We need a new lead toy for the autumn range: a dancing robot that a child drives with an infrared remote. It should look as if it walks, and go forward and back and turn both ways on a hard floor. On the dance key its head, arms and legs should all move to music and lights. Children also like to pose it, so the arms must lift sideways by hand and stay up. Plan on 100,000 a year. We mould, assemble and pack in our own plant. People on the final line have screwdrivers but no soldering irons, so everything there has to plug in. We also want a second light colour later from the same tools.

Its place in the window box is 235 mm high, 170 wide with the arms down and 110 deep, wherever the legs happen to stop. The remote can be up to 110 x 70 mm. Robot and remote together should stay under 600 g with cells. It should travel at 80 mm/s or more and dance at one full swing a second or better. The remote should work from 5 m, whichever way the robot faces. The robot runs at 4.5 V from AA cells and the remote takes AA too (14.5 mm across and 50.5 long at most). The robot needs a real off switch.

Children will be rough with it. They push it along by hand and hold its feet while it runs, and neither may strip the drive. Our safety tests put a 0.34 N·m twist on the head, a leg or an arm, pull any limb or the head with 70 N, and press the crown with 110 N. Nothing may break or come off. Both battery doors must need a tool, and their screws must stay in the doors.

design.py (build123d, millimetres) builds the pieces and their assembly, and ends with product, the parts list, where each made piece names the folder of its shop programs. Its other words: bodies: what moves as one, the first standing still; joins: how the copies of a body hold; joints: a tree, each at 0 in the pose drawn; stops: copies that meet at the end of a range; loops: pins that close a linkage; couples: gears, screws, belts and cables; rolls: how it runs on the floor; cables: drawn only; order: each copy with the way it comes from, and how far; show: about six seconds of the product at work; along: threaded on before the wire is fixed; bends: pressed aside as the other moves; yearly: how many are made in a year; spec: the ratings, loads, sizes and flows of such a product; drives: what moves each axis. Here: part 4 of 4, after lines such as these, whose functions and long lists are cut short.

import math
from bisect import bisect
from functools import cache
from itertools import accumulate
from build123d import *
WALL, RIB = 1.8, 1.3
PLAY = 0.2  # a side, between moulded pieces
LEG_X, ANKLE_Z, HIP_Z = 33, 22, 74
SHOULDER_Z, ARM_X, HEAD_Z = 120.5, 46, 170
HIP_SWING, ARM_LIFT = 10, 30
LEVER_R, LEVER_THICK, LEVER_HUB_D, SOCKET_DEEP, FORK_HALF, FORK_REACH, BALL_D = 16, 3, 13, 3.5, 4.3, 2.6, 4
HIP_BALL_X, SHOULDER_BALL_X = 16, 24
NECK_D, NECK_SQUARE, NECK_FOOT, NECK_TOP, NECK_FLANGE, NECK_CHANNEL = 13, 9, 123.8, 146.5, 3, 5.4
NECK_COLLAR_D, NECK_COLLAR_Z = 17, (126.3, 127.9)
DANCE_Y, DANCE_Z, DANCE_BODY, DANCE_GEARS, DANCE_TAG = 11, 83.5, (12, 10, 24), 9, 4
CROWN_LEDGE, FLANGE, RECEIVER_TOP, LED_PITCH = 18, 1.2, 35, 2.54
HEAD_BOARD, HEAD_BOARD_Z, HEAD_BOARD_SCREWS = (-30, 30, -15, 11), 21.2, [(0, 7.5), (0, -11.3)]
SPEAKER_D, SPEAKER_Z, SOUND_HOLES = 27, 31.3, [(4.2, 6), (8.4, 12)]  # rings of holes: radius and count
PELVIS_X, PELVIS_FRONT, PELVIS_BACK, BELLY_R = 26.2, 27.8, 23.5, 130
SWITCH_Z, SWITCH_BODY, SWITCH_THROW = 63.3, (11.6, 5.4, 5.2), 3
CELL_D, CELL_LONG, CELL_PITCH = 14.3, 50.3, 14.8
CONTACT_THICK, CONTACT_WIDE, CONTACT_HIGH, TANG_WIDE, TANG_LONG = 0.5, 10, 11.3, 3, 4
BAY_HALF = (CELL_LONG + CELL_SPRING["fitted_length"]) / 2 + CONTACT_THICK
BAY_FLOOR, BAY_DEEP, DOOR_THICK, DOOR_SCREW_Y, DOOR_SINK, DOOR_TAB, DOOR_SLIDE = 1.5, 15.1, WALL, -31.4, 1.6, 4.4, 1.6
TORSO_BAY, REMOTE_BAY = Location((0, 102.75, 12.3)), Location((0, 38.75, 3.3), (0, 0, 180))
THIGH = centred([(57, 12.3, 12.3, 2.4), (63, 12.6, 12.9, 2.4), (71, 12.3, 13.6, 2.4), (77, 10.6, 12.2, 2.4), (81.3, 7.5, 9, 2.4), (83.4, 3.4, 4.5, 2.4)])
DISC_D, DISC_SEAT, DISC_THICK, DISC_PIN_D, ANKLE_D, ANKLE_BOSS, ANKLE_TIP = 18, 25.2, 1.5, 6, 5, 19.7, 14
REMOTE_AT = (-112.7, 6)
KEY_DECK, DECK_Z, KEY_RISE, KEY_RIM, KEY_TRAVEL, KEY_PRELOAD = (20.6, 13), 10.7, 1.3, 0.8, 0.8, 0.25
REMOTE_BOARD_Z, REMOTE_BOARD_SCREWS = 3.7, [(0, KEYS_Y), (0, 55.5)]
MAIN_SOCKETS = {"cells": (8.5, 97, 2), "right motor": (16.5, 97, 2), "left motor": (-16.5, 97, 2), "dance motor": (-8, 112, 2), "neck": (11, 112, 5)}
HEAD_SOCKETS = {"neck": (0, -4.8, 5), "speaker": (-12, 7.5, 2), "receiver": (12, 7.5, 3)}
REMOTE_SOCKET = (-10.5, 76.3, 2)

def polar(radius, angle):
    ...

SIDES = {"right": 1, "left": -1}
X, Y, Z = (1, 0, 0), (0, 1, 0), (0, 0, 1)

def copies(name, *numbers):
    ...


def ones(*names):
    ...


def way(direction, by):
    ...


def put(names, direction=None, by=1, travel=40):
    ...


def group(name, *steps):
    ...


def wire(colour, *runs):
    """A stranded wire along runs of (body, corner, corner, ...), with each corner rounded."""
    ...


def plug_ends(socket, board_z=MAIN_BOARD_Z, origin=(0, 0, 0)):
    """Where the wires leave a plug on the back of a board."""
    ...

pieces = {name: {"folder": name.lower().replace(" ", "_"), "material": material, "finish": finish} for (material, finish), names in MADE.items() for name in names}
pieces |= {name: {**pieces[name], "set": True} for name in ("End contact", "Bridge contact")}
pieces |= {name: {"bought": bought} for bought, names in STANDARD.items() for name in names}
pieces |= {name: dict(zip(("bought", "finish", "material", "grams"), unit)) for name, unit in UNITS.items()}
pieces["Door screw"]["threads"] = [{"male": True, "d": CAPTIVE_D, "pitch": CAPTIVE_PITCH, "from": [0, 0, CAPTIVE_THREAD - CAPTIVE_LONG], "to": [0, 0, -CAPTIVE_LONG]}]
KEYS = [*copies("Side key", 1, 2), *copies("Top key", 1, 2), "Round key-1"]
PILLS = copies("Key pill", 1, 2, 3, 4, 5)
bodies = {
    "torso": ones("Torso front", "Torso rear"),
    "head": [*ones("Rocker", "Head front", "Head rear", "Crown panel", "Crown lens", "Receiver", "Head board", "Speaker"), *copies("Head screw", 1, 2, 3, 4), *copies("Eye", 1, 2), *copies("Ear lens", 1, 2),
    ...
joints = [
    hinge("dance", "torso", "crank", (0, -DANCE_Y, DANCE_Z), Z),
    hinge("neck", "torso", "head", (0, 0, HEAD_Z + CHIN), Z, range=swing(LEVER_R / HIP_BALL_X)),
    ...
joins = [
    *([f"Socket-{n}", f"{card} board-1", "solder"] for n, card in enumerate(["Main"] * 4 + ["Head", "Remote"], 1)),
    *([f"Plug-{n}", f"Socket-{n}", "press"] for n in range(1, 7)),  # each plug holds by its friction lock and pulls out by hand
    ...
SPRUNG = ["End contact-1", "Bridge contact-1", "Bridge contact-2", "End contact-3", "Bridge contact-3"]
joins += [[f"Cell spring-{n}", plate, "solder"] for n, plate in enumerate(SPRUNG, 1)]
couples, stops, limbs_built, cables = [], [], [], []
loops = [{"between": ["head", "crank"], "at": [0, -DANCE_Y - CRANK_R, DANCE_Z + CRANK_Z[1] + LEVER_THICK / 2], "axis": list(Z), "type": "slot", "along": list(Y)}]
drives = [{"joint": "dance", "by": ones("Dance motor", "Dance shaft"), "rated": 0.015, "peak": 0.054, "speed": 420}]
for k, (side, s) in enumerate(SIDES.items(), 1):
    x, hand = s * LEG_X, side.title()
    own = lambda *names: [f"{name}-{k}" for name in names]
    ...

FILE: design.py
# Supply: three AA cells give 4.5 V, 2 A at most; the slide switch lies in the plus lead and is the stop; a 1.5 A polyfuse and a MOSFET against reversed cells follow on the main board.
# Wheel motors: the two bridges of the DRV8847 (1 A each), pulsed to a mean of 3 V, 0.8 A stalled; a pair through each hip.
# Dance motor: one transistor and a polyfuse of its own on the main board, 4.5 V, 0.1 A running and 0.27 A stalled; a pair from the pelvis.
# Head: five wires through the neck carry the lamps' switched return, the voice chip's command, the receiver's signal, ground and 4.5 V (0.3 A).
# The head board holds the eye and ear lamps and the voice chip, whose transistor drives the speaker; speaker and receiver plug into it.
# Remote: two AA cells give 3 V, 0.1 A in pulses, by a plugged pair to its board, which has a polyfuse and a MOSFET of its own.
for (x0, y0, z0), j, colour in zip(plug_ends(MAIN_SOCKETS["dance motor"]), (-1, 1), ("red", "black")):
    lane, tag, front = -10.5 + 0.6 * j, DANCE_Z - DANCE_BODY[2] - 0.9, -18.8
    cables.append(wire(colour, ("torso", (x0, y0, z0), (x0, -5, z0), (lane, -6, 105), (lane, -11, 99), (lane, -11, 81.5), (lane, front, 81.3 + 0.6 * j), (0.6 * j, front, 81.3 + 0.6 * j), (0.6 * j, front, tag),
                                (j * DANCE_TAG, -DANCE_Y - 0.75, tag))))

# The cells' lead is 70 longer than its span, so that the back lies beside the torso while it is plugged in; the loop is then tucked into the waist.
TANG_Y, TANG_X = TORSO_BAY.position.Z - TANG_LONG + 1.1, CELL_PITCH - TANG_WIDE / 2
TANG_Z = [TORSO_BAY.position.Y + end * (BAY_HALF - CONTACT_THICK / 2) for end in (-1, 1)]
TERMINAL_Y = PELVIS_BACK - WALL - SWITCH_BODY[2] - 2.5
CELL_LEADS = [[(TANG_X, TANG_Y, TANG_Z[0]), (9, TANG_Y, TANG_Z[0])], [(0, TERMINAL_Y, SWITCH_Z), (0, TANG_Y, SWITCH_Z), (0, TANG_Y, 69), (7.8, TANG_Y, 72)]]
for (x0, y0, z0), start, j, colour in zip(plug_ends(MAIN_SOCKETS["cells"]), CELL_LEADS, (-1, 1), ("black", "red")):
    z, low = 95.5 + 0.6 * j, 90.5 + 0.6 * j
    cables.append(wire(colour, ("torso", *start, (start[-1][0], TANG_Y, z), (22.5, TANG_Y, z), (31, 4, low), (31, -12, low), (23.5, -12, low), (23.5, 1 - 0.6 * j, z0), (x0, 1 - 0.6 * j, z0), (x0, y0, z0))))
cables.append(wire("red", ("torso", (-TANG_X - TANG_WIDE, TANG_Y, TANG_Z[1]), (-20, TANG_Y, TANG_Z[1]), (-20, TANG_Y, 98), (-8.5, TANG_Y, 90), (-8.5, TANG_Y, 73), (-3, TANG_Y, 69), (-3, TANG_Y, SWITCH_Z), (-3, TERMINAL_Y, SWITCH_Z))))

# The neck's lead has a plug at each end, and is slipped behind the rocker's lips before the rocker goes in.
IN_HEAD = {name: plug_ends(socket, HEAD_BOARD_Z, (0, 0, HEAD_Z)) for name, socket in HEAD_SOCKETS.items()}
for n, ((x0, y0, z0), (x, y, z), colour) in enumerate(zip(plug_ends(MAIN_SOCKETS["neck"]), IN_HEAD["neck"], ("blue", "yellow", "white", "black", "red")), -2):
    cables.append(wire(colour, ("torso", (x0, y0, z0), (x0, -5.5, z0), (n, -5.7, 120)), ("head", (n, -5.7, NECK_COLLAR_Z[0]), (n, -1, 130), (n, -1, NECK_TOP + 6), (x, 8, z - 8), (x, 8, z), (x, y, z))))
# The speaker's and the receiver's leads are long enough to be plugged in with the head open.
speaker_y, legs_z = SPEAKER_Z - 3.7, HEAD_Z + RECEIVER_TOP - 6
for (x, y, z), j in zip(IN_HEAD["speaker"], (-1, 1)):
    cables.append(wire("yellow", ("head", (2 * j, speaker_y, HEAD_Z - 9.5), (2 * j, 18 - j, HEAD_Z - 9.5), (-31, 13 - j, HEAD_Z - 9.5), (-31, 8 + j, z), (x, 8 + j, z), (x, y, z))))
for (x, y, z), j, colour in zip(IN_HEAD["receiver"], (-1, 0, 1), ("white", "black", "red")):
    cables.append(wire(colour, ("head", (j * LED_PITCH, 0, legs_z), (j * LED_PITCH, 0, legs_z - 10), (30, 15 - j, z + 6), (30, 6 - j, z), (x, 6 - j, z), (x, y, z))))
# The remote's lead lets its back lie beside it, while the board is screwed in and the plug is seated.
for (x, y, z), j, colour in zip(plug_ends(REMOTE_SOCKET, REMOTE_BOARD_Z), (-1, 1), ("black", "red")):
    tang, side = (j * CELL_PITCH / 2, REMOTE_BAY.position.Z - TANG_LONG + 1.3, REMOTE_BAY.position.Y + BAY_HALF), -19 + 0.6 * j
    run = [tang, (*tang[:2], 71 + 0.6 * j), (side, 2, 71 + 0.6 * j), (side, 2, 59), (side, 9.5, 59), (side, 10.5, z), (x, 10.5, z), (x, y, z)]
    cables.append(wire(colour, ("remote", *(Vector(p) + Vector(REMOTE_AT) for p in run))))


def sprung_contacts(numbers):
    return [group(f"contact {n}", put(SPRUNG[n - 1]), put(f"Cell spring-{n}", Z, (1, -1, 1, -1, 1)[n - 1], 8)) for n in numbers]


def door_in(name, up):
    return {"put": [name], "path": [way(Z, -DOOR_SLIDE * up), way(Y, 15)]}


# Each fork takes its ball from its open end: the rocker is lowered between the hip levers' prongs, and each arm is slipped on and swung into its saddles.
FORK_ENTRY, ARM_ENTRY = FORK_REACH + BALL_D / 2 + PLAY, 30
rocker_in = {"put": ["Rocker-1"], "path": [way(Z, FORK_ENTRY), way(Y, 50)]}


def arm_in(side):
    ball = [SIDES[side] * SHOULDER_BALL_X, 0, SHOULDER_Z - LEVER_R]
    return {"put": [f"@{side} arm"], "turn": {"at": ball, "axis": list(X), "angle": -ARM_ENTRY}, "path": [[0, *polar(FORK_ENTRY + 1, 90 - ARM_ENTRY)], way(Y, 80)]}


def plug_in(name):
    return put(name, Y, 1, 20)


order = [
    *limbs_built,
    group("main board", put("Main board-1"), put([*copies("Socket", 1, 2, 3, 4), "Neck socket-1"], Y, 1, 10)),
    group("head board", put("Head board-1"), put(["Socket-5", "Receiver socket-1", "Neck socket-2", *copies("Ear lamp", 1, 2)], Y, 1, 10)),
    group("dance drive", put(ones("Dance motor", "Dance shaft")), put("Crank-1", Z, 1, 10), put("Motor clamp-1", Y, 1, 20)),
    *sprung_contacts((1, 2, 3, 4, 5)),
    group("back", put("Torso rear-1"), put(["@contact 1", "@contact 2", "@contact 3", "End contact-2", "Door insert-1"], Y, 1, 25), put(ones("Switch", "Switch knob"), Y, -1, 45)),
    group("face", put("Head front-1"), put(copies("Eye", 1, 2), Y), put("@head board", Y), put(copies("Board screw", 4, 5), Y, 1, 30)),
    group("crown", put("Crown panel-1"), put("Crown lens-1", Z, -1, 25), put("Receiver-1", Z, -1, 25)),
    group("nape", put("Head rear-1"), put("Speaker-1", Y, -1, 50)),
    group("key mat", put("Key mat-1"), put(PILLS, Y, 1, 10)),
    group("remote board", put("Remote board-1"), put("@key mat", Y, -1, 10), put("Lamp-1", Y, -1, 10), put(["Emitter-1", "Socket-6"], Y, 1, 10)),
    group("remote back", put("Remote rear-1"), put(["@contact 4", "@contact 5", "End contact-4", "Door insert-2"], Y, 1, 25)),
    # The torso lies on its face; each unit goes in by itself, and its plug follows it. A shell that closes is plugged in while it lies beside.
    put("Torso front-1"), put("Chest lens-1", Y), put("@main board", Y), put(copies("Board screw", 1, 2, 3), Y, 1, 30),
    put("@dance drive", Y), put(copies("Clamp screw", 1, 2), Y, 1, 30), plug_in("Plug-4"),
    put("@right leg", Y, 1, 60), plug_in("Plug-2"), put("@left leg", Y, 1, 60), plug_in("Plug-3"), rocker_in, plug_in("Neck plug-1"), *map(arm_in, SIDES),
    plug_in("Plug-1"), put("@back", Y, 1, 50), put(copies("Torso screw", 1, 2, 3, 4, 5, 6), Y, 1, 50),
    put("@face", Y, -1, 30), plug_in("Neck plug-2"), put(copies("Ear lens", 1, 2), Y), put("@crown", Y), plug_in("Receiver plug-1"),
    plug_in("Plug-5"), put("@nape", Y, 1, 50), put(copies("Head screw", 1, 2, 3, 4), Y, 1, 50),
    put(copies("Cell", 1, 2, 3), Y, 1, 25), door_in("Cell door-1", 1), put("Door screw-1", Y, 1, 15),
    put("Remote front-1", Y, -1, 20), put(KEYS, Y, 1, 20), put("@remote board", Y, 1, 20), put(copies("Remote board screw", 1, 2), Y, 1, 15), plug_in("Plug-6"),
    put("@remote back", Y, 1, 20), put(copies("Remote screw", 1, 2, 3, 4), Y, 1, 25), put(copies("Cell", 4, 5), Y, 1, 25), door_in("Remote door-1", -1), put("Door screw-2", Y, 1, 15),
]


def step(travel, count, more=()):
    return {"move": {"roll": travel, "remote": travel, "dance": 180 * count - 90, **dict(more)}, "seconds": 0.55}


def lifted(*shares):
    return {f"{side} arm lift": part * ARM_LIFT for side, part in zip(SIDES, shares)}


# a child's full twist on a limb, pull on it, and press on the crown
ROUGH_PLAY = [
    *({"joint": name, "newton_metres": 0.34} for name in ("neck", "right hip", "right shoulder", "right arm lift")),
    {"on": "Right shoulder front-1", "newtons": 70, "way": list(X)},
    {"on": "Leg outer-1", "newtons": 70, "way": list(X), "at": [LEG_X + THIGH[2][3], 0, HIP_Z]},
    {"on": "Leg outer-1", "newtons": 70, "way": list(X), "at": [LEG_X + DISC_SEAT, 0, ANKLE_Z]},
    {"on": "Head front-1", "newtons": 70, "way": list(Z)},
    {"on": "Crown lens-1", "newtons": 110, "way": way(Z, -1)},
]

product = {
    "name": "Infrared dancing toy robot with remote",
    "yearly": 100000,
    "pieces": pieces,
    "bodies": bodies,
    "joins": joins,
    "joints": joints,
    "loops": loops,
    "couples": couples,
    "stops": stops,
    "drives": drives,
    "rolls": {"along": way(Y, -1), "wheels": [[f"{side} {part}", f"{name}-{k}"] for k, side in enumerate(SIDES, 1) for part, name in (("wheel", "Tyre"), ("roller", "Roller"))]},
    "bends": [["Key mat-1", key_copy] for key_copy in KEYS],
    "cables": cables,
    "order": order,
    "show": [
        {"move": {"switch": SWITCH_THROW, "forward key": KEY_TRAVEL}, "light": True, "seconds": 0.4},
        step(35, 1), step(70, 2, {"forward key": 0, "dance key": KEY_TRAVEL}),
        step(105, 3, lifted(1, 0)), step(140, 4, {"dance key": 0, **lifted(0, 1)}), step(105, 5, lifted(1, 0)), step(140, 6, lifted(1, 1)), step(105, 7), step(70, 8, lifted(0, 0)),
        step(35, 9), step(0, 9.5),
    ],
    # mass: an estimate of 386 g for the robot with its cells and 90 g for the remote with its own
    "spec": {"grams": 476, "volts": 4.5, "size": [None, None, 210], "loads": ROUGH_PLAY},
}
